Hand-over after the visit to a fishing-tackle distributor

They supply surf-fishing shops from a catalogue. Their anglers can't cast past the breakers, and paddling bait out is dangerous. They want a waterproof quadcopter that carries a baited line out, drops it on command and flies home. Most buyers will never have flown anything.

What they need:

- 3,000 a year.
- 3 kg hanging load, line pull included. Two full-load trips of 500 m out and back on one charge.
- Under 7 kg at take-off, to stay in their licence class.
- It runs on the pack their shops already stock: 22.2 V, 4,500 mAh, 112 A, 84 × 162 × 55 mm, 1,070 g, contacts in its base. The pack isn't waterproof. It must change on the beach with wet hands and no tools.
- IP67, in salt water and strong sun. If it comes down in the sea, it must float and take off again.
- A steady, recorded picture from level to straight down, while the craft banks 30 degrees or pitches 15.
- At dusk the angler must see which way it faces.
- It lands on sand at up to 1 m/s, often drifting.
- With the propellers off, and those off by hand, it fits a case 550 × 500 × 250 mm inside.
- A dealer changes a motor, lamp or leg with hand tools.

Money: about 2,400 euros in the shop, so no more than 900 euros to build, pack included. They would rather have fewer special tools than the last gram saved.

The maker is a mid-sized outdoor-electronics firm. It has turning and milling cells, a sheet-metal shop with welding, moulding presses, a board line and a print room. Regular suppliers do castings, forgings, extrusions, rubber, thermoforming, composites, springs, plating and painting.

**Design reasoning**

**What 3 kg at 500 m costs in thrust and charge**

I allow 3.2 kg for the craft, so it takes off at 6.2 kg and each of four rotors must lift 6.2 × 9.81 / 4 = 15.2 N. The estimate for a 381 mm propeller is 15.5 N at 6,000 rpm and 0.30 N m, with 40 A from the pack in all. Empty, the current falls to about 40 × (3.2/6.2)^1.5 = 15 A. At 10 m/s, with 30 to 40 s each way to climb, hover and land, a trip takes some 90 s laden and 80 s empty, or 1.0 + 0.33 Ah. Two trips use 2.7 of the 4.5 Ah.

A 305 mm propeller would need about 381/305 = 1.25 times the power for the same lift. A 406 mm one would save only 6 per cent, yet push the motors some 25 mm further apart and leave little padding in a 500 mm case. So 381 mm it is. The swept circles pass about 9 mm apart. That stays open: how far arms and blades bend has to be worked out, and the motors moved apart if tips can touch.

**Fixed arms**

Folding arms would make a smaller parcel, but each needs a joint that passes three motor wires and keeps out the sea. With the propellers off, fixed arms measure about 440 × 484 × 222 mm and fit the case. The arms are therefore part of the hull, closed tubes with 2.2 mm walls, about 27 mm wide and 36 deep at their narrowest, near the body. At full thrust, 23.6 N acting 155 mm out gives 3.7 N m there. Even if the two halves slid on each other, that is about 5 MPa, where ASA yields at some 40, so moulding sets the wall, not strength.

Each motor leans 4 degrees about its arm. Its sideways thrust, 15.5 × sin 4° = 1.1 N at 0.28 m, adds about 0.3 N m of yaw to an equal drag torque.

**Motors that a dealer can change**

The motors are bought 4110 outrunners, 450 rpm/V, coated for salt water and rated at 0.45 N m with 0.85 at peak. Hover needs 0.30. The estimated 23.6 N at 7,400 rpm needs 0.46, which is for climbs and gusts only. Their own bearings carry the propeller, with no reducer.

Each propeller sits on a turned hub that spins on to the motor by hand and tightens under the drive. Red hubs have a right-hand thread and black ones a left-hand thread, so a beginner can't fit one to the wrong motor. The controller's active braking must stay off, or it would unscrew them.

Four screws hold the motor from inside the arm. A key reaches them through holes behind the lamp board, so a motor change means one lens and board off, and the belly plate off to unplug the wires.

**A hull that floats and breathes**

The upper and lower shells are ASA, which stands sun, and are moulded at this volume. A tongue squeezes a sponge strip round the whole seam, and 22 recessed screws with O-rings close it. The craft displaces 3.4 litres, so sea water lifts 3.5 kg against 3.2. That leaves 0.3 kg. The waterline lies about 190 mm above its feet, with the lid's seal under water and the propellers some 35 mm clear at their hubs, but only about 25 at the lowest point of their leaning circles. The vent film, with 7 cm² open under a guard on the lid, and the aerials in the lid's hump lie just above that line.

The electronics can't be cooled by outside air. The speed controller presses a thermal pad on a die-cast aluminium belly plate instead of sitting behind plastic. Its temperature in strong sun is still to be calculated. The plate is coated, and its screws are bedded in insulating paste against corrosion.

**Changing the pack with wet hands**

The pack drops into a moulded tray on to a fixed plug. Ribs with 0.15 mm play hold the pack, so the plug needn't. The tray is flame-retardant ABS, and its rim is bedded in sealant, so drips stay in the bay.

A hinged lid with two over-centre latches beats a screwed hatch, which needs a tool and loses its screws in the sand. The lid squeezes a 5 mm sponge to 3.4 mm, at roughly 35 N a latch. The pull passes 3.5 mm inside each lever's pivot and keeps it shut. Latches are glass-filled nylon on stainless spring pins.

**Letting go of 3 kg**

A servo-held hook with the line 15 mm from its pivot would load the servo with 30 × 0.015 = 0.45 N m all the way out, above its continuous 0.33. I use a 3 mm stainless pin across a gap instead. The load bears sideways on it and the servo carries nothing until the drop.

The worst moment comes as the tip leaves its finger with the loop at that end. The guide's reactions are then 79 and 49 N, and the loop rides along with the pin. With friction of 0.2, (79 + 49) × 0.2 = 26 N at the 19 mm crank is about 0.5 N m, against 1 N m for a moment from a bought waterproof servo. The guide's face slopes back 35 degrees, so a line that pulls aft slides off.

**A steady picture on two axes**

The craft itself turns the view sideways, so a third axis would add cost for little. Roll travels 40 degrees each way, and pitch from 30 up to 110 down, all to pins. Even 90 g hanging 10 mm off the roll axis needs only 0.009 N m, against 0.02 rated for each direct-drive motor. Both have hollow shafts for the leads.

The cost limit decides how the frame is made. Bracket, arm, yoke and covers are laser-cut aluminium sheet, bent where needed, with no casting tools. Only the box, camera case and flange are milled. Four silicone dampers with a safety screw through each carry it all under the belly.

**Legs for a drifting landing**

At 1 m/s, stopped in an assumed 10 mm, the deceleration is 1²/(2 × 0.01) = 50 m/s². With gravity, 3.2 kg presses with 191 N. If two feet land first, each takes about 100 N, and perhaps 50 N of drag.

A plain leg would take the drag over nearly 120 mm as 6 N m of bending at its root. A lattice brace makes a triangle with it and carries that load along its strut, but only in line with the arm. Drag across the arm still bends the leg, and its root and screws must be calculated for that. One leg, one brace and one foot serve all four corners, so each needs one mould. Legs are ASA, braces glass-filled nylon and feet EPDM rubber. Two screws hold each leg to the hull.

**Lamps and wiring**

Each arm end has three LEDs under a polycarbonate lens. They are red on the two front boards and white on the two rear ones, which are otherwise the same. With one colour all round, the angler would see the craft but not which way it faces. Motor wires and lamp leads run inside the arms. Only the gimbal, servo, video and video aerial leads go to the belly plate, each with a loop and plug, so the plate can be lowered 60 mm. Outside leads pass sealing grommets, and lamps and servo have their own 5 V converter, so a flooded lead leaves the flight processor running.

**Putting it together**

Motors go on the upper shell first, then the tray with its boards. The lower shell closes the hull, followed by lamps, lenses and belly plate. Legs, release and gimbal are built aside and screwed on, then the pack, lid and latches. Propellers go on last.

**Check against the brief**

- Load, 3 kg: met on estimated thrust, 1.55 times the laden weight at 76 A. To be tested.
- Two trips of 500 m: 2.7 of 4.5 Ah by estimate. Wind will eat into this. To be tested.
- Take-off under 7 kg: met, 6.2 kg.
- Stocked pack, changed without tools: met. With wet hands: not shown, since drips gather round the plug. If tests find harm there, the bay needs a sump below the contacts. A propeller that points at the lid must first be turned aside by hand. The pack is switched on under the open lid and stays on while bait is hung, with hands near the rotors. So the flight board is programmed to keep them stopped, at first and again after each landing, until both sticks of the handset are held in a start position, which one knocked stick can't do.
- IP67: to be tested on every hull, first with air, then under water. Salt and sun: to be tested over a season.
- Floats and takes off again: not yet sure even when empty, with only 0.3 kg in reserve on an allowed 3.2. The craft must be weighed, and the hull enlarged if it is heavier. Floating upright and taking off are to be tested. Missed with the bait on, so the flight board drops the bait before it lands on water. If power fails first, the craft sinks; that needs a release that opens unpowered, or a bigger hull.
- Picture: met for travel, with 40 degrees of roll for 30 of bank, and at least 20 spare beyond each end of the view for 15 of pitch. The gimbal controller records it on a card. Steadiness to be tested.
- Facing at dusk: two red lamp boards in front and two white ones behind tell nose from tail. How well they show is to be tested.
- Landing at 1 m/s on sand: to be tested, above all the screws between brace and leg. Rock gives less and will hit harder.
- Case: met, 484 × 440 × 222 mm in 550 × 500 × 250, propellers off by hand.
- Dealer repair: met for lamp and leg, though a lens must be prised off and bonded again. A new motor's wires must be drawn through the closed arm, so that change is to be tested.
- 3,000 a year: the processes suit it, but assembly hours aren't worked out.
- 900 euros: not costed. Sheet gimbal parts, shared leg and latch moulds and bought drives serve it. A priced parts list must settle it before release.

The other weak spots are the 9 mm between propeller tips and a lid seal that lies under water when afloat.

design.py (build123d, millimetres) builds the pieces and their assembly, and ends with product, the parts list, where each made piece names the folder of its shop programs. Its other words: bodies: what moves as one, the first standing still; joins: how the copies of a body hold; joints: a tree, each at 0 in the pose drawn; after: joints that move first; holds_by: the pair that keeps a setting, or hand, or load; stops: copies that meet at the end of a range; loops: pins that close a linkage; cables: drawn only; order: each copy with the way it comes from, and how far; show: about six seconds of the product at work; bends: pressed aside as the other moves; carries: the load of its use; yearly: how many are made in a year; spec: the ratings, loads, sizes and flows of such a product; drives: what moves each axis; tools: tool points with their payload; balances: it walks, flies, swims or balances. Part 1 of 4:

FILE: design.py
"""Waterproof bait-dropping quadcopter. The nose points to -y, the latches face +x."""

import functools
import math

from build123d import *


# Rotor layout. Each arm is twisted about its own axis, so that the thrust helps the yaw.
MOTOR_X, MOTOR_Y, MOTOR_Z = 193.5, 216, 190.4
ARM_ANGLE, TILT = 34.5, 4
CORNERS = [(-1, -1), (1, -1), (1, 1), (-1, 1)]  # front right, front left, rear left, rear right
BLADE_ANGLES = [-51, 44.5, 164, 14]

# Hull. Its rims, seals and lid lie at set distances round one core rectangle.
CORE_X, CORE_Y = 22, 83
SEAM_D, RIM_D = 35, 29.5
POD_R, ARM_TAPER, ROOT_R = 26, 4.6, 28
DECK_Z, KEEL_Z, WAIST_Z = 182, 118, 167
WALL, FLARE = 2.2, 5
ARM_STATIONS = (0, 0.035, 0.07, 0.105, 0.14, 0.18, 0.22, 0.27, 0.33, 0.4, 0.47, 0.54, 0.61, 0.68, 0.75, 0.82, 0.88, 0.94, 1)
# Lines along an arm: height at the pod, slope, where the slope begins, its rounding, where it ends.
SEAM_LINE = (178.5, 0.205, -62, 35, -172)
TOP_LINE = (190, 0.19, -58, 30, -165)
BOTTOM_LINE = (159.2, 0.235, -53, 14, -182)
# Shells: side of the seam, line, rim height, draft at the hull and at the pod, edge rounding.
UPPER = (1, TOP_LINE, DECK_Z, 10, 10, 3)
LOWER = (-1, BOTTOM_LINE, KEEL_Z, 6, 12, 4)
# The seam in section, as (inward, upward) from its outer edge
TONGUE = [(1.55, 0), (1.7, -1.15), (2.9, -1.15), (3.0, 0)]
GROOVE = [(1.05, 0), (1.6, -3.2), (3.25, -3.2), (3.35, 0)]
SEAM_STRIP = (1.6, 3.2)  # soft sponge: the tongue squeezes it by 1.15 with about 0.1 N a mm, 230 N in all
UPPER_RIM, LOWER_RIM = 3.5, 4.2
CORD_D, CORD_GROOVE = 1.5, (2, 1.15)  # cords and O-rings are squeezed by 23 % in their grooves
SHELL_SCREWS = (0, -61, -141)  # along the arm from the motor; the first lies under the lens
RIM_SCREW_D, RIM_SCREW_X, RIM_SCREW_Y = 26.7, 14, 58  # ten more beside the seam, under the belly plate's rim
RIM_SCREWS = [(a * (CORE_X + RIM_SCREW_D), k * RIM_SCREW_Y) for a in (-1, 1) for k in (-1, 0, 1)] + [(a * RIM_SCREW_X, b * (CORE_Y + RIM_SCREW_D)) for a, b in CORNERS]
ARM_RIBS = (-82, -104, -124)
RIB, WIRE_GAP, BOSS_DROP = 1.3, 4.5, 3
PAD_D, PAD_T, SEAT_D = 40, 4.4, 42  # motor pad and its seat
BACKING_D, BACKING_BORE, BACKING_T = 33, 9, 2  # the plate under the pad spreads the motor screws' pull to 5 MPa
KEY_HOLES, KEY_HOLE_D = [(5.5, 7.2), (5.5, -7.2), (-8.8, 8.8), (-8.8, -8.8)], 6.2  # behind the lamp board: a ball-ended key reaches the motor screws
MOTOR_PCD, MOTOR_WIRE_AT, MOTOR_WIRE_D = 25, -12.5, 7  # 4110 motor face: four M3 on a 25 circle
POSTS, POST_D, POST_Z = [(-30.5, -115.5), (30.5, -115.5)], 7, 109.5

# Battery and its bay
BATTERY, GRIP_WELL, GRIP_BAR = (84, 162, 55), (56, 50, 16), (10, 3)  # a bar over a finger well, above the pack's centre
BUTTON_Y, BUTTON_D, BUTTON_SUNK = -45, 11, 0.5  # the pack's switch lies below its top, where the lid can't press it
BAY_Y, BAY_Z, BAY_PLAY, BAY_R, TRAY_WALL = 11, 135.7, 0.6, 8, 1.8
SHELF_Z, SHELF_W, SHELF_FRONT, SHELF_REAR = 168, 60, -105, 106
SHELF_TOP = SHELF_Z + TRAY_WALL
TRAY_R, POST_ROOT_R = TRAY_WALL / 2, TRAY_WALL / 4  # inside corners of the tray, and the roots of its posts
TRAY_SCREWS = [(-24, -84), (24, -84), (-20, 101), (20, 101)]
TRAY_TIES = [(x, y) for x in (-34.8, 34.8) for y in (-45, 45)]
GUIDE_PLAY, GUIDE_HIGH, GUIDE_D, GUIDES_X, GUIDES_Y = 0.15, 34, 4, 25, 55  # ribs that hold the pack, so that its plug doesn't
PACK_PAD, PACK_PADS = (8, 24, 3), [(a * 35, BAY_Y + b * GUIDES_Y) for a, b in CORNERS]  # by the lid's rim, where they don't bow it
# The satellite patch and the aerials stand in the lid's hump, ahead of the pack and above the waterline
GPS_Y, GPS_Z, GPS_STAND, GPS_HOLE = -88, 189.6, (22, 1.4), 10
FIN_AT, FIN_SIZE, AERIAL_SIZE, COAX_AT, COAX_HOLE = (33, -86), (1.8, 26, 14.5), (24, 6, 0.8), (39, -79), 4
PLUG_Y, PLUG_SIZE, PLUG_SCREW_X, PLUG_DROP, PLUG_FLANGE_T = -56, (24, 8), 19, 7, 2.5
SOCKET_PLAY, SOCKET_DEEP, POLE_X, POLE_W = 0.5, 9.5, 7, 6  # the pack's socket, in which only the sprung contacts touch the plug
PLUG_SEAL_W, PLUG_SEAL_T, PLUG_SEAL_SQUEEZED = 3, 1.5, 1  # it keeps drips in the bay

# Lid, hinges and latches
LID_GAP, LID_EAVE_Z, LID_TOP, LID_DRAFT = 0.4, 184, 195, 19
HUMP_Y, HUMP_TOP, PANEL_Y, PANEL_W, PANEL_TOP = -62, 200, -7, 50, 199.2
COAMING_D, LID_SEAL_D, LID_SEAL_T, LID_LAND_Z = (22.7, 24.2), (24.6, 27.6), 5, 185.4  # the sponge is squeezed by 32 %
LID_RIB_Y, LID_RIB_Z = 97, 186
LID_INSIDE_R, LID_SKIRT_R, LID_RIB_R = WALL / 2, 0.8, WALL / 4  # inside corners of the lid, and the roots of its skirt and rib
# The hull breathes through 7 cm2 of film on top of the lid, under the raised panel, which is its guard
GUARD_Y, GUARD_WALL, PLINTH_H, DRAIN = -58.5, 1.4, 0.5, (10, 0.8)
VENT_Y, VENT_FILM, VENT_SLOT, VENT_PITCH = -33, (43, 40, 0.3), (4, 30), 6
HINGE_X, HINGE_Z, HINGE_Y, KNUCKLE_R, KNUCKLE_L, LUG_L = -55.6, 181, 67, 2.8, 20, 4.8
LATCH_Y, LATCH_W, LATCH_WINDOW, LATCH_LUG_Y = 58, 44, 33, 8.5
# The hook pulls 3.5 inside the lever's pin, so the lever draws the lid down by 0.7 on its way over centre.
LEVER_AT, HOOK_AT, CATCH_AT, EYE_R, HOOK_EYE_R = (59.7, 175), (58.75, 160.5), (52.6, 193), 2.5, 2.15
PIN_D, PIN_FREE, PIN_TIGHT, HOOK_PULL, WINDOW_HIGH, RIDGE = 2, 2.2, 1.95, 36, 16.3, 0.6
LID_PRESSED, LID_OPEN, HOOK_OPEN, HOOK_CLEAR, LEVER_OPEN = -0.2, 205, 183, 120, 159

# Belly plate
BELLY_TOP, BELLY_SEAL_D = KEEL_Z, 20.2  # the cord lies inside the screws
BELLY_RIM_T, PAN_Z, PAN_D, PAN_T, OPENING_D, SLOT_DEEP = 2.8, 110, 18.5, 2.2, 17.5, 1
BELLY_SCREW_D = 23.8
BELLY_SCREWS = [(0, s * (CORE_Y + BELLY_SCREW_D)) for s in (-1, 1)] + [
    (a * x, b * y) for a, b in CORNERS for x, y in ((CORE_X + BELLY_SCREW_D, 30.5), (44.3, 91.3))]
# Both boards hang under the battery tray, with their plugs toward the belly's opening.
ESC_Y, ESC_Z, ESC_PITCH = -17, 119, 30.5  # four-in-one controller: holes on a 30.5 square
ESC_SCREWS = [(a * ESC_PITCH / 2, ESC_Y + b * ESC_PITCH / 2) for a, b in CORNERS]
FLIGHT_SIZE, FLIGHT_Y, FLIGHT_Z, FLIGHT_HOLES, BOARD_T = (60, 72), 52, 128.9, (25.5, 31.5), 1.6
FLIGHT_SCREWS = [(a * FLIGHT_HOLES[0], FLIGHT_Y + b * FLIGHT_HOLES[1]) for a, b in CORNERS]
GH_PITCH = 1.25  # JST GH sockets
SOCKETS = {"controller": (0, -31), "receiver": (-14, -31), "servo": (14, -31), "video": (-22, -22), "gimbal": (-GH_PITCH / 2, -22), "satellite": (21, -22),
           "identification": (0, 31), "lamp 1": (24, -13), "lamp 2": (-24, -13), "lamp 3": (-12, 31), "lamp 4": (12, 31)}  # on the flight board
THERMAL_PAD, ESC_PAD_T, ESC_PAD_SQUEEZED = (21, 41), 3, 2.2
GROMMETS, GROMMET_HOLE = [(0, -48), (-28, 70)], 12  # the leads' plugs pass these holes
DIMPLES = [(-27, -5), (-27, -10), (-29, -92), (29, -92), (-20, 93), (20, 93)]
BULLET_D, BULLET_L, BULLET_PITCH, BULLET_Z, BULLET_ROWS = 4.6, 18, 5.4, 124, {-1: (30, -76), 1: (36, 15)}  # the motor leads' plugs, front and rear

# Lamps
LENS_S, LENS_L, LENS_W, LENS_H, LENS_WALL, LENS_SEAT = -17, 62, 33, 6.2, 1.6, 1
LENS_RIM, LENS_RIM_T, PRY_NOTCH = 1.5, 1.4, (2, 6, 0.6)
GATE_SINK = 0.7  # room for the stub of a gate, 0.5 high at most: a flat on the lens's rim, and a pocket over the leg's tip
LAMP_Z, LAMP_SIZE, LAMP_SCREW_S, LAMP_WIRE_S, LAMP_WIRE_D, LAMP_SOCKET = 166, (42, 22, 1.2), 9, -24.5, 6.5, (-12, -6.6)
LAMP_LEDS = (-14.3, 0, 14.3)

# Legs, in the upright plane of an arm: (outward, height)
LEG_S, LEG_HALF, LEG_DRAFT, LEG_WALL, LEG_LEAN, LEG_PULL = -187.5, 7.8, 0.9, 2, 9.5, 20
LEG_TIP, LEG_APEX, LEG_SHOULDER = (1, 120.6), (39, 131.5), (62.8, 119.5)
LEG_UNDER_Z, LEG_CROOK_R, LEG_KNEE, LEG_LENGTH = 117, 34, (50.5, 107.5), 105.7
LEG_BOLTS, LEG_PILOT_Z, LEG_SCREW_DOWN = (16, 29), 137.5, (12, 46)
LEG_GATE_R, LEG_GATE_POCKET = 2.1, 2.6
SPINE_T, STRUT_T, STRUT_ANGLE, STRUT_TOP, STRUT_W, STRUT_RAIL = 2.6, 2.1, 33, 10, 12.5, 4.5
FOOT_DEEP, FOOT_WALL, FOOT_SOLE, FOOT_GRIP, STUD_R = 16.5, 2.2, 2.6, 0.35, 1.5

# Motors and propellers
MOTOR_D, MOTOR_H, MOTOR_BASE_H = 47, 24.5, 4.5
# A hub spins on to its motor by hand and tightens under the drive: the red ones have a right-hand thread, the black a left-hand one.
MOTOR_SHAFT, SHAFT_PITCH, SHAFT_L, HUB_THREAD, HUB_DRILLED = 6, 0.75, 7, 8.2, 9.4
MOTOR_THREAD, MOTOR_RINGS = 4.2, (36, 10)  # blind threads; screws and wires lie between two O-rings
HUB_D, HUB_H, HUB_GROOVES, CAP_D, CAP_T = 19.5, 10.5, (2.5, 5, 7.5), 21, 2.5
HUB_GROOVE, CAP_EDGE = (0.4, 1), 0.6
PROP_R, PROP_HUB_T, PROP_BORE, PROP_SCREW_R = 190.5, 4, 4, 6  # 1550 propeller: bore 4, two M3 12 apart
# Blade sections: radius, leading edge, chord in plan, height of the leading edge, pitch angle, thickness.
BLADE = [(0, 7, 14, 0, 0, 3.4), (9, 7, 14, 0, 0, 3.4), (18, 7.3, 15, 0.8, 7, 3.4), (28, 9, 22, 2.6, 17, 3.3),
         (40, 11.5, 31, 3.6, 21, 3.1), (54, 13, 36, 3.6, 20, 2.9), (70, 13, 36.5, 3.2, 16.5, 2.7),
         (88, 12.2, 34.5, 2.9, 13, 2.5), (106, 11, 31.5, 2.7, 11, 2.3), (124, 9.7, 28, 2.6, 9.3, 2.1),
         (142, 8.2, 24, 2.6, 8, 1.8), (158, 6.5, 20, 2.6, 7.3, 1.6), (171, 4.7, 16, 2.6, 6.7, 1.4),
         (182, 2.2, 11, 2.5, 6.3, 1.25), (PROP_R - 0.1, -1.5, 4, 2.3, 6, 1.1)]
BLADE_EDGE = 0.4

# Gimbal
GIMBAL_Y, MOUNT_X, MOUNT_DY, MOUNT_Z = -80, 21, 25.8, 108.8
MOUNT_SCREWS = [(a * MOUNT_X, GIMBAL_Y + b * MOUNT_DY) for a, b in CORNERS]
BRACKET_T, BRACKET_STEP, BRACKET_BEND, BRACKET_FLAT = 1.5, 3.2, 55, 19.3
DAMPER_DY, DAMPER_D, DAMPER_NECK, DAMPER_HEAD = 14.4, 7, 4.2, 2
BOX_Z, BOX_H, BOX_W, BOX_L, BOX_NOSE, BOX_WAIST, BOX_FLOOR = 90, 10.2, 50, 38.5, 32, 19.5, 3.5
EAR_Z, EAR_T, EAR_R, BOX_LID_T = 5.6, 1.5, 4, 1
BOX_SEAL_T, BOX_SEAL_SQUEEZED, SPACER_D = 1, 0.7, 3.8  # covers bear on bosses that set the sponge's squeeze
BOX_LID_SCREWS = [(a * 12.7, b * 14.5) for a, b in CORNERS]
CARD_Z, CARD_SCREW_X, CARD_COVER = 5.4, 9.3, (24, 7.5, 2)
CARD_SLOT, CARD_RECESS = (12, 2.4), (14.6, 5)  # for a microSD card
BOX_THREAD, CASE_THREAD, MOTOR_M2, BOX_CABLE_HOLE, BOX_CABLE_Z = 3.8, 4.6, 3.6, 4.2, 6.7
LEAD_D, CABLE_HOLE, YOKE_NOTCH = 1, 3.2, 3  # round leads of fine coaxial wires; their 2.8 plugs pass every hole before the slit sleeves go in
BUSH_LEAD_R = 0.7  # the three leads lie apart in the bush of the box's floor, so that silicone closes round each
ARM_SCREWS = [(-5.5, 0), (5.5, 0)]
SHEET_T, ARM_W, ARM_DISC, ARM_CRANK, ARM_SLOT, YOKE_W, BEND_R = 3, 11, 18, 9.8, 13.8, 13, 4
AXIS_Z, ROLL_Y, PITCH_Y, PITCH_X = 60, -60, -92, -24.2
GIMBAL_MOTOR_D, GIMBAL_MOTOR_L, STATOR_SCREW_R, ROTOR_SCREW_R = 20.5, 7.7, 4.5, 5.5
YOKE_RIGHT, YOKE_LEFT_END, CHEEK_T, CHEEK_SCREW_Y, CHEEK_SCREW_Z = 20.5, 11, 2, 13.3, 4
PIVOT_D, PIVOT_SPIGOT, PIVOT_H, PIVOT_PIN_HOLE = 14.5, 9, 3, 3.05
PIVOT_SEAT, PIVOT_ROOM = (6.99, 3), (6, 4.4)  # press seat of a 683 bearing
FLANGE_T, TONGUE_L, TONGUE_SIZE = 2, 5, (4.8, 16, 5.2)
CAMERA_X, CAMERA_H, CAMERA_FRONT, CAMERA_BACK, CAMERA_BACK_T, CAMERA_WALL = (-14.5, 19.5), 32, -4.5, 8.3, 2, 2
LENS_AT, BARREL_D, BARREL_L, LENS_BORE, WINDOW_D, WINDOW_SEAT = (2.6, 1.5), 20.5, 12, 15, 17.6, 1.2
LASER_AT, LASER_D, LASER_BORE, LASER_WINDOW_D = (2.6, -11.5), 8.8, 4.5, 6.2
CAMERA_SCREWS = [(-11.8, -5.3), (-11.8, 5.3)]
BACK_SCREWS = [(x, z) for x in (-11.2, 16.2) for z in (-12.5, 12.5)]
# End stops: two pins in the arm meet the yoke's bar; one in the camera meets that bar or a horn on the yoke
ROLL_RANGE, PITCH_RANGE, STOP_D, STOP_SEAT, ROLL_STOP_R, PITCH_STOP_R, HORN = 40, (-30, 110), 1.5, 4, 12.8, 8.6, (10, 3)

# Bait release
SERVO_X, SERVO_Y, SERVO_Z = -8.3, 48, 98  # standard servo: 40.4 x 20 case, ear holes 49.5 x 10
SERVO_CASE, SERVO_AXIS, SERVO_HOLES, SERVO_EAR_T = (40.4, 20), 10.1, (49.5, 10), 2.5
FRAME_X, FRAME_Y, FRAME_W, FRAME_WEB, FRAME_EAR_T = SERVO_X + SERVO_EAR_T, (9.3, 66.6), 6.8, 2.4, 4
RELEASE_SCREWS = [(6.5, 14), (6.5, 62)]
BOLT_X, BOLT_Z, BOLT_D, BOLT_TIP, BOLT_HEAD = FRAME_X + FRAME_W / 2, 82.5, 3, 2, 6
GUIDE_Y, FINGER_Y, GUIDE_KNEE_Z, GUIDE_SLOPE = (14, 26), (1, 4.5), 86.5, 35  # a line that pulls aft slides off the guide's sloped face
CRANK_R, CRANK_REST, CRANK_SWING, LINK_L, LINK_T, BUSH_L = 19, -16, 52, 13, 2, 2.2
LINK_X = BOLT_X + 2


def tan(angle):
    return math.tan(math.radians(angle))


def polar(r, angle):
    return Vector(r * math.cos(math.radians(angle)), r * math.sin(math.radians(angle)))


def ramp(v, soft):
    """0 below zero and v above it, with the corner rounded over soft."""
    return 0 if v < -soft else v if v > soft else (v + soft) ** 2 / (4 * soft)


def ease(v):
    v = min(max(v, 0), 1)
    return v * v * (3 - 2 * v)


def peg(at, way, d, length, draft=0.0):
    """A round boss or core pin, d across at its start; it widens by draft along the way."""
    plane = Plane(at, z_dir=way)
    if not draft:
        return Solid.make_cylinder(d / 2, length, plane)
    return Solid.make_cone(d / 2, d / 2 + length * tan(draft), length, plane)


def countersink(at, way, d):
    """The seat of an ISO 10642 head, entering along the way."""
    return Solid.make_cone(1.12 * d + 0.55, d / 2, 0.62 * d + 0.55, Plane(Vector(at) - Vector(way).normalized() * 0.5, z_dir=way))


def rounded_block(width, length, radius, z0, z1, draft=0.0, at=(0, 0)):
    """A block with round corners, of that size at z0, leaning in by draft toward z1."""
    less = abs(z1 - z0) * tan(draft)
    with BuildPart() as block:
        with BuildSketch(Plane((*at, z0))):
            RectangleRounded(width, length, radius)
        if draft:
            with BuildSketch(Plane((*at, z1))):
                RectangleRounded(width - 2 * less, length - 2 * less, radius - less)
            loft(ruled=True)
        else:
            extrude(amount=z1 - z0)
    return block.part


def round_core(d, z0, z1, draft=0.0):
    """The block that lies d outside the hull's core rectangle."""
    return rounded_block(2 * (CORE_X + d), 2 * (CORE_Y + d), d, z0, z1, draft)


def cord_groove(block, z):
    """The drafted groove for a cord; block(out, z0, z1, draft) is the solid that reaches out beyond the cord's middle line."""
    width, deep = CORD_GROOVE
    half = width / 2 - deep / 2 * tan(6)
    return block(half, z - deep, z + 1, -6).cut(block(-half, z - deep, z + 1, 6))


UP, DOWN = (0, 0, 1), (0, 0, -1)


# The skin of the hull, as one quarter (+x, +y)

def on_arm(s, t=0, z=0):
    """The point s along the arm from its motor and t across it, toward the nose or tail."""
    return Vector(MOTOR_X, MOTOR_Y, z) + polar(s, ARM_ANGLE) + polar(t, ARM_ANGLE + 90)


def arm_place(corner, s=0, z=0, tilted=False):
    a, b = corner
    p = on_arm(s)
    heading = math.degrees(math.atan2(b * tan(ARM_ANGLE), a))
    return Location((a * p.X, b * p.Y, z), (0, 0, heading)) * Rot(a * b * TILT * tilted, 0, 0)


def along_arm(p):
    v = Vector(p.X - MOTOR_X, p.Y - MOTOR_Y)
    return v.dot(polar(1, ARM_ANGLE)), v.dot(polar(1, ARM_ANGLE + 90))


def off_core(p):
    return math.hypot(max(p.X - CORE_X, 0), max(p.Y - CORE_Y, 0))


def height(line, p):
    """The height of an arm's top, seam or underside over a point, with the arm's twist."""
    z, slope, knee, soft, root = line
    s, t = along_arm(p)
    twist = (ramp(s + 180, 12) - ramp(s + 130, 12)) / 50
    return z - slope * (ramp(knee - s, soft) - ramp(root - s, 15)) + t * tan(TILT) * twist


def skin_z(shell, inset, p):
    """An arm's top or underside, which flares into the deck or the keel."""
    way, line, rim = shell[:3]
    z = height(line, p)
    return z - way * inset + (rim - z) * math.exp(min((RIM_D - off_core(p) - 0.7 * inset) / FLARE, 3))


@functools.cache
def seam_plan():
    """Stations of the seam, each with its inward direction: side, arm root, arm, pod, arm, nose."""
    near, far, side, nose = ARM_ANGLE - ARM_TAPER, ARM_ANGLE + ARM_TAPER, CORE_X + SEAM_D, CORE_Y + SEAM_D
    pod_a, pod_b = on_arm(0) + polar(POD_R, near - 90), on_arm(0) + polar(POD_R, far + 90)
    corner, run = Vector(side, pod_a.Y - (pod_a.X - side) * tan(near)), ROOT_R * tan((90 - near) / 2)
    root_a, root_b = corner - Vector(0, run), corner + polar(run, near)
    nose_r = (nose - pod_b.Y + pod_b.X * tan(far)) / (1 / polar(1, far).X - 1)
    nose_a, nose_b = (Vector(0, nose + nose_r) + polar(nose_r, a - 90) for a in (math.degrees(math.asin((CORE_X - 2) / nose_r)), far))
    inner = Wire([Edge.make_line((side, CORE_Y), root_a), Edge.make_tangent_arc(root_a, (0, 1), root_b), Edge.make_line(root_b, pod_a)])
    outer = Wire([Edge.make_three_point_arc(nose_a, Vector(0, nose + nose_r) + polar(nose_r, far - 100), nose_b), Edge.make_line(nose_b, pod_b)])
    pod = Edge.make_tangent_arc(pod_a, polar(1, near), pod_b)
    stations = [(inner @ u, (inner % u).rotate(Axis.Z, 90)) for u in ARM_STATIONS]
    stations += [(pod @ (k / 10), (pod % (k / 10)).rotate(Axis.Z, 90)) for k in range(1, 10)]
    stations += [(outer @ u, (outer % u).rotate(Axis.Z, -90)) for u in ARM_STATIONS[::-1]]
    return [(Vector(side, 0), Vector(-1, 0)), *stations, (Vector(0, nose), Vector(0, -1))]


def rail(points):
    """Five curves through one point at each station: along the side, out the arm, round the pod, out the arm's other side, across the nose."""
    p, n = list(points), len(ARM_STATIONS)
    inner, pod, outer = p[1:n + 1], p[n:-n], p[-2:-n - 2:-1]
    rise = p[-2] - p[-1]
    from_nose = Vector(rise.X, 2 * rise.Y, 2 * rise.Z)
    to_pod = [(side[-1] - side[-2]).normalized() for side in (inner, outer)]
    step = 2 * ARM_STATIONS[-1] - 2 * ARM_STATIONS[-2]
    arms = [Edge.make_spline(side, [start.normalized() * ((side[1] - side[0]).length / ARM_STATIONS[1]), (side[-1] - side[-2]) * (2 / step)], parameters=list(ARM_STATIONS), scale=False)
            for side, start in ((inner, Vector(0, 1, 0)), (outer, from_nose))]
    return [Edge.make_line(p[0], p[1]), arms[0], Edge.make_spline(pod, [v * (pod[1] - pod[0]).length for v in (to_pod[0], -to_pod[1])], parameters=list(range(len(pod))), scale=False), arms[1],
            Edge.make_bezier(p[-1], p[-1] + Vector(rise.X / 2, 0, 0), p[-2])]


def ruled(rails):
    return [Face.make_surface_from_curves(a, b) for one, other in zip(rails, rails[1:]) for a, b in zip(one, other)]


def on_seam(station, inward, upward=0):
    p, n = station
    return p + n * inward + Vector(0, 0, height(SEAM_LINE, p) + upward)


def flank(shell, inset, station):
    """The side wall's direction at a station, and five points round its edge."""
    way, _, rim, hull_draft, pod_draft, edge = shell
    p, n = station
    draft = hull_draft + (pod_draft - hull_draft) * ease((along_arm(p)[0] + 160) / 140)
    foot, up = on_seam(station, inset), (Vector(0, 0, way) + n * tan(draft)).normalized()
    low, high = 0, 45
    for _ in range(24):
        corner = foot + up * ((low + high) / 2)
        low, high = ((low + high) / 2, high) if way * (skin_z(shell, inset, corner) - corner.Z) > 0 else (low, (low + high) / 2)
    r, rim_d, over = edge - 0.7 * inset, RIM_D - 0.7 * inset, up
    for _ in range(12):
        end = corner + n * max(over.dot(n) * r, 0.05)
        end.Z = skin_z(shell, inset, end)
        over = (end - corner).normalized()
    if p.Y < CORE_Y + 0.1:
        end = Vector(CORE_X + rim_d, p.Y, rim - way * inset)
    elif p.X < CORE_X:
        end = Vector(CORE_X * (p.X > 0), CORE_Y + rim_d, rim - way * inset)
    start = corner - up * r
    return up, [start * (1 - t) ** 2 + corner * 2 * t * (1 - t) + end * t * t for t in (0, 0.25, 0.5, 0.75, 1)]


def crown(shell, inset, points, edge):
    """The faces within the rounded edge: the deck or keel, the arm's top or underside, and the pod's."""
    n, centre = len(ARM_STATIONS), Vector(CORE_X, CORE_Y)
    sides = [[(math.hypot(*(v := tuple(p - centre)[:2])), math.degrees(math.atan2(v[1], v[0]))) for p in side] for side in (points[1:n + 1], points[-2:-n - 2:-1])]
    guides = []
    for f in (0.17, 0.33, 0.5, 0.67, 0.83):
        plan = [centre + polar(d0 + (d1 - d0) * f, a0 + (a1 - a0) * f) for (d0, a0), (d1, a1) in zip(*sides)]
        guides.append(Edge.make_spline([p + Vector(0, 0, skin_z(shell, inset, p)) for p in plan], parameters=list(ARM_STATIONS)))
    arm = Shell.make_loft([Wire([e]) for e in (edge[1], *guides, edge[3])]).faces()[0]
    root, tip = sorted(arm.edges().sort_by(SortBy.LENGTH)[:2], key=lambda e: e.center().X)
    middle = Wire.make_polygon([points[0], (0, 0, points[0].Z), points[-1]], close=False)
    return [arm, Face(Wire.combine([edge[0], root, edge[4], *middle.edges()], 1e-4)[0]), Face(Wire.combine([edge[2], tip], 1e-4)[0])]


def hull_quarter(shell, inset, seam):
    """The solid inside a shell's face, inset from the skin. seam(station, wall direction) gives its section near the seam."""
    rows = []
    for station in seam_plan():
        up, edge = flank(shell, inset, station)
        points = seam(station, up) + edge
        rows.append([Vector(points[0].X, points[0].Y, WAIST_Z - shell[0] * 22), *points])
    rails = [rail(points) for points in zip(*rows)]
    faces = ruled(rails[:-4]) + list(Shell.make_loft([Wire(r) for r in rails[-5:]]).faces())
    rims = [e for f in faces for e in f.edges()]
    for across, row in ((1, rows[0]), (0, rows[-1])):
        a, b = row[0], row[-1]
        edges = [e for e in rims if all(abs(tuple(e @ u)[across]) < 1e-3 for u in (0, 0.5, 1))]
        faces.append(Face(Wire.combine([*edges, *Wire.make_polygon([a, (0, 0, a.Z), (0, 0, b.Z), b], close=False).edges()], 1e-4)[0]))
    a, b = rows[0][0], rows[-1][0]
    faces.append(Face(Wire.combine([*rails[0], *Wire.make_polygon([a, (0, 0, a.Z), b], close=False).edges()], 1e-4)[0]))
    return Solid(Shell(faces + crown(shell, inset, [row[-1] for row in rows], rails[-1]))).fix()


def skin(shell, joint):
    """A shell's quarter as a solid, with the tongue or groove of its seam."""
    section = [(6, 0), *joint[::-1], (0, 0)]
    return hull_quarter(shell, 0, lambda station, up: [on_seam(station, *point) for point in section])


def room(shell, rim):
    """The room in a shell's quarter; the wall thickens to rim at the seam."""
    way, shell = shell[0], (*shell[:3], max(shell[3], 7), *shell[4:])

    def seam(station, up):
        lean = up.dot(station[1]) / abs(up.Z)
        rise = min((rim - WALL) / (lean - tan(1)), way * (flank(shell, WALL, station)[1][0].Z - on_seam(station, 0).Z) - 1.5)
        return [on_seam(station, rim, -way * 0.5), on_seam(station, max(WALL + lean * rise, rim + tan(1) * (rise + 0.5)), way * rise)]

    return hull_quarter(shell, WALL, seam)


def whole(quarter):
    """Four quarters, joined on the middle planes."""
    half = quarter.fuse(quarter.mirror(Plane.YZ), glue=True)
    return half.fuse(half.mirror(Plane.XZ), glue=True)


def boss_z(s):
    """Where the screw bosses of the two shells meet."""
    return round(height(SEAM_LINE, on_arm(s)) - BOSS_DROP, 1)


RIM_BOSS_Z = round(height(SEAM_LINE, Vector(CORE_X + RIM_SCREW_D, 0)) - BOSS_DROP, 1)


def arm_ribs(way):
    ribs = []
    for s in ARM_RIBS:
        z = height(SEAM_LINE, on_arm(s)) + way * WIRE_GAP
        ribs.append(arm_place((1, 1), s) * rounded_block(RIB - 0.2, 60, 0.2, z, z + way * 22, -0.5))
    return ribs


def bay(z0, z1, out=0.0, flare=1):
    """The battery bay between two heights, out further all round; it widens upward by flare."""
    grow = out + BAY_PLAY + (z0 - BAY_Z) * tan(1)
    return rounded_block(BATTERY[0] + 2 * grow, BATTERY[1] + 2 * grow, BAY_R + grow - BAY_PLAY, z0, z1, -flare, (0, BAY_Y))


def side_lug(x, z, y, length):
    """An eye on the hull's side, with its axis along y."""
    way = math.copysign(1, x)
    with BuildPart() as lug:
        with BuildSketch(Plane.XZ.offset(-y)):
            with Locations((x, z)):
                Circle(EYE_R + 0.2)
            root = way * (CORE_X + SEAM_D - 1.2 - (z - 6 - height(SEAM_LINE, Vector())) * tan(UPPER[3]))
            top = min(z + EYE_R + 0.2, DECK_Z - 0.6)
            Polygon((x, top), (root - way * 1.6, top + 0.2), (root, z - 6), (x + way * 1.3, z - EYE_R + 0.15), align=None)
        extrude(amount=length / 2, both=True)
    return lug.part


def hinge_lugs():
    return [side_lug(HINGE_X, HINGE_Z, s * HINGE_Y + t * (KNUCKLE_L + LUG_L + 0.4) / 2, LUG_L) for s in (-1, 1) for t in (-1, 1)]


def latch_lugs():
    return [side_lug(*LEVER_AT, s * LATCH_Y + t * LATCH_LUG_Y, LUG_L) for s in (-1, 1) for t in (-1, 1)]


def motor_holes():
    """(along, across, diameter) of the screw holes and the wire hole under a motor."""
    return [(*tuple(polar(MOTOR_PCD / 2, 45 + 90 * k))[:2], 3.6) for k in range(4)] + [(MOTOR_WIRE_AT, 0, MOTOR_WIRE_D)]


def ring_groove(bore):
    return cord_groove(lambda out, z0, z1, draft: peg((0, 0, z0), UP, bore + CORD_D + 2 * out, z1 - z0, -draft), 0)


@functools.cache
def upper_moulding():
    pad = arm_place((1, 1), 0, MOTOR_Z, tilted=True)
    with BuildPart() as inside:
        add(room(UPPER, UPPER_RIM))
        add([pad * peg((0, 0, -PAD_T), UP, PAD_D, 4, 15), *arm_ribs(1)], mode=Mode.SUBTRACT)
        add([peg(on_arm(s, 0, boss_z(s)), UP, 6.8, 22, 0.7) for s in SHELL_SCREWS], mode=Mode.SUBTRACT)
    with BuildPart() as quarter:
        add([skin(UPPER, TONGUE), pad * peg((0, 0, 0), DOWN, SEAT_D, 1.2, 10)])
        add(inside.part, mode=Mode.SUBTRACT)
        add([pad * ring_groove(bore) for bore in MOTOR_RINGS], mode=Mode.SUBTRACT)
        add([peg((pad * Pos(s, t, -PAD_T / 2)).position + Vector(0, 0, 3), DOWN, d, 7) for s, t, d in motor_holes()], mode=Mode.SUBTRACT)
        add([peg(on_arm(s, 0, boss_z(s)), UP, 2.45, 12, -0.6) for s in SHELL_SCREWS], mode=Mode.SUBTRACT)
    with BuildPart() as coaming:
        add(round_core(COAMING_D[1], DECK_Z - 0.5, DECK_Z + 2.8, 2))
        add(round_core(COAMING_D[0], DECK_Z - 0.5, DECK_Z + 2.8, -2), mode=Mode.SUBTRACT)
    with BuildPart() as shell:
        add(whole(quarter.part))
        add([coaming.part, *hinge_lugs(), *latch_lugs(), *[peg((x, y, SHELF_TOP), UP, 6.2, 11, 1) for x, y in TRAY_SCREWS]])
        add([rounded_block(*FIN_SIZE[:2], 0.8, DECK_Z - 0.5, DECK_Z + FIN_SIZE[2], 1, (s * FIN_AT[0], FIN_AT[1])) for s in (-1, 1)])
        add([peg((0, GPS_Y, GPS_Z), DOWN, GPS_STAND[0], GPS_Z - DECK_Z + 0.5, 1), *[peg((s * COAX_AT[0], COAX_AT[1], DECK_Z + 2.8), DOWN, COAX_HOLE + 2.6, 3.3, 1) for s in (-1, 1)]])
        add([peg((x, y, RIM_BOSS_Z), UP, 5.8, DECK_Z - 1.6 - RIM_BOSS_Z, 0.6) for x, y in RIM_SCREWS])
        add([bay(DECK_Z - WALL - 1, DECK_Z + 1), *[peg((x, y, SHELF_TOP), UP, 2.45, 10, -0.6) for x, y in TRAY_SCREWS]], mode=Mode.SUBTRACT)
        add([peg((x, y, RIM_BOSS_Z), UP, 1.8, 12, -0.3) for x, y in RIM_SCREWS], mode=Mode.SUBTRACT)
        add([peg((0, GPS_Y, GPS_Z), DOWN, GPS_STAND[0] - 2 * GPS_STAND[1], GPS_Z - DECK_Z, -1), peg((0, GPS_Y, DECK_Z + 1), DOWN, GPS_HOLE, WALL + 2)], mode=Mode.SUBTRACT)
        add([peg((s * COAX_AT[0], COAX_AT[1], DECK_Z - WALL - 1), UP, COAX_HOLE, 7, 0.6) for s in (-1, 1)], mode=Mode.SUBTRACT)
    return shell.part


def side_holes():
    """(start, direction) of the pin holes along y in the upper shell's lugs."""
    lugs = [(HINGE_X, HINGE_Z, HINGE_Y, KNUCKLE_L / 2 + LUG_L + 0.2), (*LEVER_AT, LATCH_Y, LATCH_LUG_Y + LUG_L / 2)]
    return [((x, s * y - t * half, z), (0, t, 0)) for x, z, y, half in lugs for s in (-1, 1) for t in (-1, 1)]


def make_upper_shell():
    with BuildPart() as shell:
        add(upper_moulding())
        add([peg(at, way, PIN_D, LUG_L) for at, way in side_holes()], mode=Mode.SUBTRACT)
    return shell.part


def leg_top(r):
    """The height of the slope on which a leg seats."""
    return LEG_TIP[1] + (r - LEG_TIP[0]) * (LEG_APEX[1] - LEG_TIP[1]) / (LEG_APEX[0] - LEG_TIP[0])


def leg_pad(inset):
    """The pad under an arm's root that carries the leg, or the hollow in it."""
    start = LEG_TIP[0] - 6 + inset
    with BuildPart() as pad:
        add(rounded_block(LEG_APEX[0] - start - inset, 2 * (8.3 - inset), 2.8 - inset, 118, 143 + inset, -1.5, ((LEG_APEX[0] + start - inset) / 2, 0)))
        split(bisect_by=Plane((LEG_TIP[0], 0, LEG_TIP[1] + inset), z_dir=(LEG_TIP[1] - LEG_APEX[1], 0, LEG_APEX[0] - LEG_TIP[0])))
    return arm_place((1, 1), LEG_S) * pad.part


def gate_pocket():
    """The dimple in a leg's pad that takes the stub of the leg's gate."""
    out = Vector(LEG_APEX[1] - LEG_TIP[1], 0, LEG_TIP[0] - LEG_APEX[0]).normalized()
    return arm_place((1, 1), LEG_S) * peg(Vector(LEG_GATE_R, 0, leg_top(LEG_GATE_R)) - out * GATE_SINK, out, LEG_GATE_POCKET, 2 * GATE_SINK, 20)


def lens_outline(inset, z0, z1, draft):
    return rounded_block(LENS_L - 2 * inset, LENS_W - 2 * inset, LENS_W / 2 - inset - 0.5, z0, z1, draft)


def pry_notch(out=0.0):
    """The notch at a lens's inner end, from the lens's seat."""
    return rounded_block(2 * (PRY_NOTCH[0] + out), PRY_NOTCH[1] + 2 * out, 0.8 + out, PRY_NOTCH[2] - LENS_SEAT + out, -5, -5, (-LENS_L / 2, 0))


def make_lower_shell():
    level, seat = arm_place((1, 1), LENS_S), arm_place((1, 1), LENS_S, BOTTOM_LINE[0] + LENS_SEAT, tilted=True)
    lamp_screws = [on_arm(LENS_S + s, 0, LAMP_Z) for s in (-LAMP_SCREW_S, LAMP_SCREW_S)]
    leg_bolts = [on_arm(LEG_S + r, 0, leg_top(r)) for r in LEG_BOLTS]
    inserts = [(x, y, KEEL_Z) for x, y in BELLY_SCREWS if x >= 0 and y > 0]
    with BuildPart() as inside:
        add([room(LOWER, LOWER_RIM), leg_pad(WALL)])
        add([level * lens_outline(-3.2, 154.5, LAMP_Z + WALL, 14), *arm_ribs(-1)], mode=Mode.SUBTRACT)
        add([peg(on_arm(s, 0, boss_z(s)), DOWN, 9, 22, 1) for s in SHELL_SCREWS], mode=Mode.SUBTRACT)
        add([peg(p + Vector(0, 0, 8.3), DOWN, 5, 8, 1) for p in lamp_screws], mode=Mode.SUBTRACT)
        add([peg((p.X, p.Y, LEG_PILOT_Z + 2), DOWN, 6.2, 16, 1) for p in leg_bolts], mode=Mode.SUBTRACT)
        add([peg((x, y, z + 6.8), DOWN, 6, 6, 1) for x, y, z in inserts], mode=Mode.SUBTRACT)
        add([rounded_block(14, 7, 3.4, RIM_BOSS_Z, KEEL_Z, -1, (x + 3.5, y)) for x, y in RIM_SCREWS if x > CORE_X and y >= 0], mode=Mode.SUBTRACT)
        add(rounded_block(7, 14, 3.4, RIM_BOSS_Z, KEEL_Z, -1, (RIM_SCREW_X, CORE_Y + RIM_SCREW_D + 3.5)), mode=Mode.SUBTRACT)
    with BuildPart() as opening:
        add(round_core(OPENING_D, KEEL_Z - 1, KEEL_Z + WALL + 1, -1))
        add([rounded_block(16, 9, 4, KEEL_Z - 2, KEEL_Z + 4, 1, (x + 3.5, y)) for x, y in TRAY_TIES if x > 0 < y], mode=Mode.SUBTRACT)
    with BuildPart() as quarter:
        add([skin(LOWER, GROOVE), leg_pad(0)])
        add(inside.part, mode=Mode.SUBTRACT)
        add([opening.part, seat * lens_outline(-0.15, 0, -5, -5), seat * pry_notch(), gate_pocket()], mode=Mode.SUBTRACT)
        add(level * lens_outline(1.3, 157, LAMP_Z, 7), mode=Mode.SUBTRACT)
        add([peg(on_arm(s, 0, boss_z(s) - 2.6), DOWN, 5.9, 24, 0.7) for s in SHELL_SCREWS], mode=Mode.SUBTRACT)
        add([peg(on_arm(s, 0, boss_z(s) + 1), DOWN, 3.3, 4) for s in SHELL_SCREWS], mode=Mode.SUBTRACT)
        add([peg(on_arm(s, 0, boss_z(s) - 0.78), UP, 5.5, 2) for s in SHELL_SCREWS], mode=Mode.SUBTRACT)  # seats of the O-rings
        add([*[peg(p, UP, 1.75, 6.5) for p in lamp_screws], *[peg(p - Vector(0, 0, 1), UP, 2.35, LEG_PILOT_Z + 1 - p.Z, -0.3) for p in leg_bolts],
             *[peg(p, UP, 3, 5.2) for p in inserts], *[peg((x, y, KEEL_Z - 1), UP, 3.2, 5) for x, y in TRAY_TIES if x > 0 < y],
             peg(on_arm(LENS_S + LAMP_WIRE_S, 0, LAMP_Z - 1), UP, LAMP_WIRE_D, 5), *[peg(on_arm(s, t, LAMP_Z - 1), UP, KEY_HOLE_D, 5) for s, t in KEY_HOLES]], mode=Mode.SUBTRACT)
    with BuildPart() as shell:
        add(whole(quarter.part))
        for drop, toward, size in ((2.6, DOWN, (4.5, 36, 0.5)), (-1, DOWN, (2.5, 4)), (0.78, UP, (4.7, 2))):  # wells, holes and O-ring seats
            add([peg((x, y, RIM_BOSS_Z - drop), toward, *size) for x, y in RIM_SCREWS], mode=Mode.SUBTRACT)
        add([peg((x, y, POST_Z), UP, POST_D - 0.4, 21, 0.7).cut(round_core(RIM_D + 0.2, POST_Z - 1, KEEL_Z + 1)) for x, y in POSTS])
        add([peg((x, y, POST_Z), UP, 3, 16, -0.5) for x, y in POSTS], mode=Mode.SUBTRACT)
    return shell.part


def make_shell_seal():
    """The sponge strip at its free size, midway between the tongue and the groove's floor."""
    floor, middle = (GROOVE[1][1] + TONGUE[1][1] - SEAM_STRIP[1]) / 2, (GROOVE[1][0] + GROOVE[2][0]) / 2
    section = [(middle + a * SEAM_STRIP[0] / 2, floor + (b + 1) * SEAM_STRIP[1] / 2) for a, b in CORNERS]
    rails = [rail(on_seam(station, *point) for station in seam_plan()) for point in section]
    faces = ruled(rails + rails[:1])
    faces += [f.mirror(Plane.YZ) for f in faces]
    with BuildPart() as seal:
        add(Solid(Shell(faces + [f.mirror(Plane.XZ) for f in faces])).fix())
    return seal.part


def make_motor_backing():
    with BuildPart() as plate:
        with BuildSketch():
            Circle(BACKING_D / 2)
            with Locations((MOTOR_WIRE_AT - 3, 0)):
                SlotCenterToCenter(6, MOTOR_WIRE_D + 1, mode=Mode.SUBTRACT)
            fillet(vertices().filter_by(lambda v: v.X < MOTOR_WIRE_AT - 1), 1)
            Circle(BACKING_BORE / 2, mode=Mode.SUBTRACT)
            with PolarLocations(MOTOR_PCD / 2, 4, 45):
                Circle(1.7, mode=Mode.SUBTRACT)
        extrude(amount=BACKING_T)
    return plate.part


def core_plan(d):
    with BuildSketch() as plan:
        RectangleRounded(2 * (CORE_X + d), 2 * (CORE_Y + d), d)
    return plan.sketch


def make_lid_seal():
    with BuildPart() as seal:
        with BuildSketch():
            add(core_plan(LID_SEAL_D[1]))
            add(core_plan(LID_SEAL_D[0]), mode=Mode.SUBTRACT)
        extrude(amount=LID_SEAL_T)
    return seal.part


def make_belly_seal():
    with BuildPart() as seal:
        with BuildSketch(Plane.XZ):
            with Locations((CORE_X + BELLY_SEAL_D, 0)):
                Circle(CORD_D / 2)
        sweep(path=core_plan(BELLY_SEAL_D).face().outer_wire())
    return seal.part


# Battery bay, lid and latches

def round_plug(out, z0, z1, draft=0.0):
    return rounded_block(PLUG_SIZE[0] + 2 * out, PLUG_SIZE[1] + 2 * out, 1 + out, z0, z1, draft, (0, PLUG_Y))


def tub(z0, z1, out=0.0):
    """The bay with the edge of its floor rounded, so that the wall runs evenly round it."""
    with BuildPart() as block:
        add(bay(z0, z1, out))
        fillet(block.edges().group_by(Axis.Z)[0], TRAY_R + out)
    return block.part

def make_battery_tray():
    floor, top = BAY_Z - TRAY_WALL, DECK_Z - WALL
    x, y = (size / 2 + GUIDE_PLAY + GUIDE_D / 2 for size in BATTERY[:2])
    guides = [peg((a * u, BAY_Y + b * v, BAY_Z), UP, GUIDE_D, GUIDE_HIGH, -0.6) for a, b in CORNERS for u, v in ((x, GUIDES_Y), (GUIDES_X, y))]
    # Posts: places, the height of their ends, diameter, and their pilot holes' diameter and depth
    posts = [(TRAY_TIES, KEEL_Z + WALL, 6, 2.4, 13), (ESC_SCREWS, ESC_Z + BOARD_T, 6, 2.4, 12.5), (FLIGHT_SCREWS, FLIGHT_Z, 5, 1.8, 5.5),
             ([(s * PLUG_SCREW_X, PLUG_Y) for s in (-1, 1)], floor - PLUG_DROP, 6, 2.4, 7.6)]
    shelf = rounded_block(SHELF_W, SHELF_REAR - SHELF_FRONT, 8, SHELF_Z, SHELF_TOP, 0, (0, (SHELF_REAR + SHELF_FRONT) / 2))
    with BuildPart() as rim:  # the wall above the shelf, which leans in
        add([bay(SHELF_Z - 1, top, TRAY_WALL + (TRAY_WALL + 1) * (tan(1) + tan(0.6)), -0.6), shelf])
        fillet(rim.edges(Select.NEW).group_by(Axis.Z)[-1], TRAY_R)
        split(bisect_by=Plane.XY.offset(SHELF_TOP))
    with BuildPart() as tray:
        add([tub(floor, SHELF_TOP, TRAY_WALL), shelf])
        fillet(tray.edges(Select.NEW).group_by(Axis.Z)[0], TRAY_R)
        add(rim.part)
        add([peg((*p, z), UP, d, floor - z + 0.5, 1) for places, z, d, _, _ in posts for p in places])
        fillet(tray.edges(Select.NEW), POST_ROOT_R)
        add(round_plug(2.2, floor - PLUG_DROP + PLUG_SEAL_SQUEEZED, floor + 0.5, -1))
        fillet(tray.edges(Select.NEW), TRAY_R)
        add(tub(BAY_Z, top + 1).cut(*guides), mode=Mode.SUBTRACT)
        add(round_plug(0.2, floor - PLUG_DROP, BAY_Z + 1, -0.6), mode=Mode.SUBTRACT)
        add([peg((0, GPS_Y, SHELF_Z - 1), UP, GPS_HOLE, 4), *[peg((*p, SHELF_Z - 1), UP, 3.2, 4) for p in TRAY_SCREWS]], mode=Mode.SUBTRACT)
        add([peg((*p, z), UP, pilot, deep, -0.6) for places, z, _, pilot, deep in posts for p in places], mode=Mode.SUBTRACT)
    return tray.part


def make_plug_seal():
    with BuildPart() as seal:
        with BuildSketch():
            RectangleRounded(PLUG_SIZE[0] + 2 * PLUG_SEAL_W, PLUG_SIZE[1] + 2 * PLUG_SEAL_W, 1 + PLUG_SEAL_W)
            RectangleRounded(*PLUG_SIZE, 1, mode=Mode.SUBTRACT)
        extrude(amount=PLUG_SEAL_T)
    return seal.part


def lid_body(inset):
    """The lid's outside, or with inset the room under it."""
    low = DECK_Z if inset else LID_EAVE_Z
    d = RIM_D - inset / math.cos(math.radians(LID_DRAFT)) - (low - LID_EAVE_Z) * tan(LID_DRAFT)
    with BuildPart() as body:
        add(round_core(d, low, HUMP_TOP - inset, LID_DRAFT))
        with BuildSketch(Plane.YZ):
            step = HUMP_Y - 0.8 * inset
            Polygon((step, HUMP_TOP + 1), (step + 3, LID_TOP - inset), (130, LID_TOP - inset), (130, HUMP_TOP + 1), align=None)
        extrude(amount=60, both=True, mode=Mode.SUBTRACT)
        for top in (HUMP_TOP - inset, LID_TOP - inset):
            rim = [e for e in body.edges() if all(abs((e @ u).Z - top) < 0.01 for u in (0, 0.5, 1))]
            if inset and top > LID_TOP:
                fillet(rim, LID_INSIDE_R)
            else:
                fillet([e for e in rim if abs(e.center().Y - HUMP_Y) > 6], LID_INSIDE_R if inset else 3.2)
    return body.part


def lid_room():
    """The room under the lid, about its rib, with the rebate for the seal."""
    foot, roof = DECK_Z + LID_GAP, LID_TOP - WALL
    with BuildPart() as rebate:
        add(round_core(LID_SEAL_D[1] + 0.3, foot, LID_LAND_Z))
        fillet(rebate.edges().group_by(Axis.Z)[-1], LID_SKIRT_R)
    with BuildPart() as inside:
        add(lid_body(WALL))
        add(round_core(LID_SEAL_D[0] + 0.2, foot, HUMP_TOP, 1), mode=Mode.INTERSECT)
        with BuildSketch(Plane.YZ) as rib:
            half = [(RIB / 2, LID_RIB_Z), (RIB / 2 + (roof - LID_RIB_Z) * tan(0.6), roof), (RIB + WALL, roof), (RIB + WALL, LID_TOP)]
            Polygon(*[(LID_RIB_Y + y, z) for y, z in half], *[(LID_RIB_Y - y, z) for y, z in half[::-1]], align=None)
            fillet(rib.vertices().sort_by_distance((LID_RIB_Y, roof))[:2], LID_RIB_R)
        extrude(amount=60, both=True, mode=Mode.SUBTRACT)
        add(rebate.part)
    return inside.part


def panel(inset, top):
    """The raised panel behind the hump, or with inset what lies within it."""
    return rounded_block(PANEL_W + 2 - 2 * inset, PANEL_Y - HUMP_Y + 7 - 2 * inset, 4.5 - inset, LID_TOP - 1, top, 12, (0, (PANEL_Y + HUMP_Y - 5) / 2))


def guard_end(side):
    """What lies ahead of (-1) or behind (1) the joint between the lid's own stub of the panel and the guard."""
    return rounded_block(70, 70, 2, LID_TOP, PANEL_TOP + 1, 1, (0, GUARD_Y + side * 35.1))


def vent_slots():
    return [rounded_block(*VENT_SLOT, 1.9, LID_TOP + PLINTH_H, LID_TOP - WALL, 1, (VENT_PITCH * (k - 2.5), VENT_Y)) for k in range(6)]


def lid_moulding():
    foot = DECK_Z + LID_GAP
    with BuildPart() as lid:
        add([lid_body(0), round_core(RIM_D, foot, LID_EAVE_Z)])
        add([panel(0, PANEL_TOP) & guard_end(-1), panel(GUARD_WALL + 0.2, LID_TOP + PLINTH_H)])
        with BuildSketch(Plane.XZ) as knuckle:
            with Locations((HINGE_X, HINGE_Z)):
                Circle(KNUCKLE_R)
            Polygon((HINGE_X - 1.5, HINGE_Z + 2.3), (HINGE_X + 2.7, HINGE_Z - 0.5), (HINGE_X + 3.2, foot), (-51.2, foot), (-49.4, foot + 4.6), align=None)
        with BuildSketch(Plane.XZ) as catch:
            x, z = CATCH_AT  # the seal presses its ridge up into the hook
            Polygon((x + 0.8, z + RIDGE), (x - 0.1, z + RIDGE), (x - 1, z), (x - 6.5, z), (x - 3.8, z - 3), (x + 0.8, z - 2.4), align=None)
        add([Solid.extrude(knuckle.sketch.face().translate((0, s * HINGE_Y - KNUCKLE_L / 2, 0)), (0, KNUCKLE_L, 0)) for s in (-1, 1)])
        add([Solid.extrude(catch.sketch.face().translate((0, s * LATCH_Y - LATCH_W / 2 + 2, 0)), (0, LATCH_W - 4, 0)) for s in (-1, 1)])
        add(lid_room(), mode=Mode.SUBTRACT)
        add(vent_slots(), mode=Mode.SUBTRACT)
    return lid.part


def make_lid():
    with BuildPart() as lid:
        add(lid_moulding())
        add([peg((HINGE_X, s * HINGE_Y - 11, HINGE_Z), (0, 1, 0), PIN_FREE, 22) for s in (-1, 1)], mode=Mode.SUBTRACT)
    return lid.part


def drains():
    """Slits under the guard's skirt, at both sides and behind."""
    places = [((12, DRAIN[0]), (s * PANEL_W / 2, VENT_Y + t * 12)) for s, t in CORNERS] + [((DRAIN[0], 12), (s * 12, PANEL_Y)) for s in (-1, 1)]
    return [rounded_block(*size, 0.5, LID_TOP - 1, LID_TOP + DRAIN[1], 3, place) for size, place in places]


def make_vent_guard():
    with BuildPart() as guard:
        add(panel(0, PANEL_TOP))
        add(guard_end(1), mode=Mode.INTERSECT)
        add([panel(GUARD_WALL, PANEL_TOP - GUARD_WALL), *drains()], mode=Mode.SUBTRACT)
    return guard.part


def make_battery_pad():
    with BuildPart() as pad:
        with BuildSketch():
            RectangleRounded(*PACK_PAD[:2], 2)
        extrude(amount=PACK_PAD[2])
    return pad.part


def lever_profile():
    (x0, z0), (x1, z1) = LEVER_AT, HOOK_AT
    with BuildSketch(Plane.XZ) as profile:
        with Locations(LEVER_AT, HOOK_AT):
            Circle(EYE_R)
        Polygon((x0 - 1, z0), (x1 - 1, z1), (x1 + 1.2, z1 - 7), (x1 + 3.2, z1 - 7), (x1 + EYE_R + 0.1, z1), (x0 + EYE_R + 0.1, z0), align=None)
    return profile.sketch


def latch_lever_moulding():
    inner = Plane.YZ.offset(HOOK_AT[0] - EYE_R - 0.1)
    with BuildPart() as lever:
        extrude(lever_profile(), amount=LATCH_WINDOW / 2, both=True)
        with BuildSketch(inner):
            with Locations((0, HOOK_AT[1])):
                Rectangle(LATCH_WINDOW - 0.45, 50)
            with Locations(*[(y, LEVER_AT[1]) for y in (-LATCH_LUG_Y, LATCH_LUG_Y)]):
                RectangleRounded(LUG_L + 0.45, 11, 1, mode=Mode.SUBTRACT)
        extrude(amount=10, taper=0.6, mode=Mode.INTERSECT)
    return lever.part


LEVER_HOLES = [(LEVER_AT, PIN_TIGHT), (HOOK_AT, PIN_FREE)]  # the spring pin's grip keeps the lever shut even when the hook is slack


def make_latch_lever():
    with BuildPart() as lever:
        add(latch_lever_moulding())
        add([peg((x, -LATCH_W / 2, z), (0, 1, 0), d, LATCH_W) for (x, z), d in LEVER_HOLES], mode=Mode.SUBTRACT)
    return lever.part


def hook_profile():
    (x, z), (cx, cz) = HOOK_AT, CATCH_AT
    with BuildSketch(Plane.XZ) as profile:
        with Locations(HOOK_AT):
            Circle(HOOK_EYE_R)
        Polygon((x - 0.9, z), (x + HOOK_EYE_R - 0.1, z), (cx + 4, cz + 1.5), (cx + 2.6, cz + 3.4), (cx - 3, cz + 3.4), (cx - 3, cz),
                (cx - 1.1, cz), (cx - 0.15, cz + RIDGE + 0.05), (cx + 1.05, cz + RIDGE + 0.05), align=None)
    return profile.sketch


def latch_hook_moulding():
    """It leaves its mould at a slant, which frees the lip."""
    pull = upright(polar(1, HOOK_PULL))
    with BuildPart() as hook:
        extrude(hook_profile(), amount=LATCH_W / 2 + 1, both=True)
        with BuildSketch(Plane(upright(Vector(HOOK_AT)) - pull * (HOOK_EYE_R + 0.1), x_dir=(0, 1, 0), z_dir=pull)):
            Rectangle(LATCH_W + 0.06, 80)
            Rectangle(LATCH_WINDOW - 0.06, 2 * WINDOW_HIGH, mode=Mode.SUBTRACT)
        extrude(amount=25, taper=0.6, mode=Mode.INTERSECT)
    return hook.part


def make_latch_hook():
    with BuildPart() as hook:
        add(latch_hook_moulding())
        add(peg((HOOK_AT[0], -LATCH_W / 2, HOOK_AT[1]), (0, 1, 0), PIN_D, LATCH_W), mode=Mode.SUBTRACT)
    return hook.part


# Belly plate

def belly_holes():
    """(mouth, direction, thread, depth of thread) of the blind tapped holes."""
    return [((x, y, MOUNT_Z), UP, 2.5, 5.3) for x, y in MOUNT_SCREWS] + [((x, y, PAN_Z), UP, 3, 7) for x, y in RELEASE_SCREWS]


def belly_casting():
    under, floor = BELLY_TOP - BELLY_RIM_T, PAN_Z + PAN_T
    with BuildPart() as plate:
        add(round_core(RIM_D, BELLY_TOP, under, 1))
        add(round_core(PAN_D, under, PAN_Z, 14))
        fillet(plate.edges().group_by(Axis.Z)[0], 1.5)
        add(round_core(PAN_D - 1.9, BELLY_TOP + 0.1, floor, 14), mode=Mode.SUBTRACT)
        add(cord_groove(lambda out, *heights: round_core(BELLY_SEAL_D + out, *heights), BELLY_TOP), mode=Mode.SUBTRACT)
        nest = [rounded_block(THERMAL_PAD[0] + 2 * out, THERMAL_PAD[1] + 2 * out, 1 + out, floor, floor + 1, draft, (0, ESC_Y)) for out, draft in ((2, 5), (0.05, -5))]
        add(nest[0].cut(nest[1]))
        add([peg((x, y, PAN_Z + 10), DOWN, 6.2, 10.3 - PAN_T, 3) for x, y in RELEASE_SCREWS])
        add([peg((x, y, MOUNT_Z), UP, 5.8, 6.8 if y < GIMBAL_Y else 2, 3) for x, y in MOUNT_SCREWS])
        add([peg((x, y, BELLY_TOP), DOWN, 5.4, BELLY_TOP - floor + 0.3, 3) for x, y in MOUNT_SCREWS if y > GIMBAL_Y])
        fins = [(22, 3, 0, 2 - 4.6 * k) for k in range(9)] + [(12, 3, 22, 28 + 6 * k) for k in range(7)] + [(3, 12, 6 * k - 18, 80) for k in range(7)]
        add([rounded_block(w, l, 0.6, PAN_Z, PAN_Z + SLOT_DEEP, 6, (x, y)) for w, l, x, y in fins], mode=Mode.SUBTRACT)  # cooling ribs, closed to the water
        add([peg((x, y, PAN_Z), UP, 3, SLOT_DEEP, -6) for x, y in DIMPLES], mode=Mode.SUBTRACT)
    return plate.part


def make_belly_plate():
    with BuildPart() as plate:
        add(belly_casting())
        add([peg(at, way, thread, depth) for at, way, thread, depth in belly_holes()], mode=Mode.SUBTRACT)
        add([tap_drill(at, way, thread, depth) for at, way, thread, depth in belly_holes()], mode=Mode.SUBTRACT)
        add([peg((x, y, PAN_Z), UP, 2.4, 9) for x, y in BELLY_SCREWS], mode=Mode.SUBTRACT)
        add([countersink((x, y, BELLY_TOP - BELLY_RIM_T), UP, 2) for x, y in BELLY_SCREWS], mode=Mode.SUBTRACT)
        add([peg((x, y, PAN_Z), UP, GROMMET_HOLE, PAN_T) for x, y in GROMMETS], mode=Mode.SUBTRACT)
    return plate.part


PITCHES = {2: 0.4, 2.5: 0.45, 3: 0.5}


def tap_drill(at, way, thread, depth):
    """The drilled hole under a blind thread."""
    return peg(at, way, thread - PITCHES[thread], depth + 1.5 * PITCHES[thread] + 0.05)


# Lamps

def lens_body(inset):
    with BuildPart() as body:
        add(lens_outline(LENS_RIM + inset, 0, inset - LENS_H - LENS_SEAT, 6))
        fillet(body.edges().group_by(Axis.Z)[0], 5.5 - inset)
    return body.part


def make_lens():
    with BuildPart() as lens:
        add([lens_body(0), lens_outline(0, 0, -LENS_RIM_T, 3)])
        add(lens_body(LENS_WALL), mode=Mode.SUBTRACT)
        split(bisect_by=Plane((GATE_SINK - LENS_L / 2, 0, 0), z_dir=(1, 0, tan(3))))  # the gate's flat, which lies at the pry notch
    return lens.part


def make_lamp_board():
    with BuildPart() as board:
        with BuildSketch():
            RectangleRounded(*LAMP_SIZE[:2], 5)
            with Locations((-LAMP_SCREW_S, 0), (LAMP_SCREW_S, 0)):
                Circle(1.2, mode=Mode.SUBTRACT)
        extrude(amount=LAMP_SIZE[2])
    return board.part
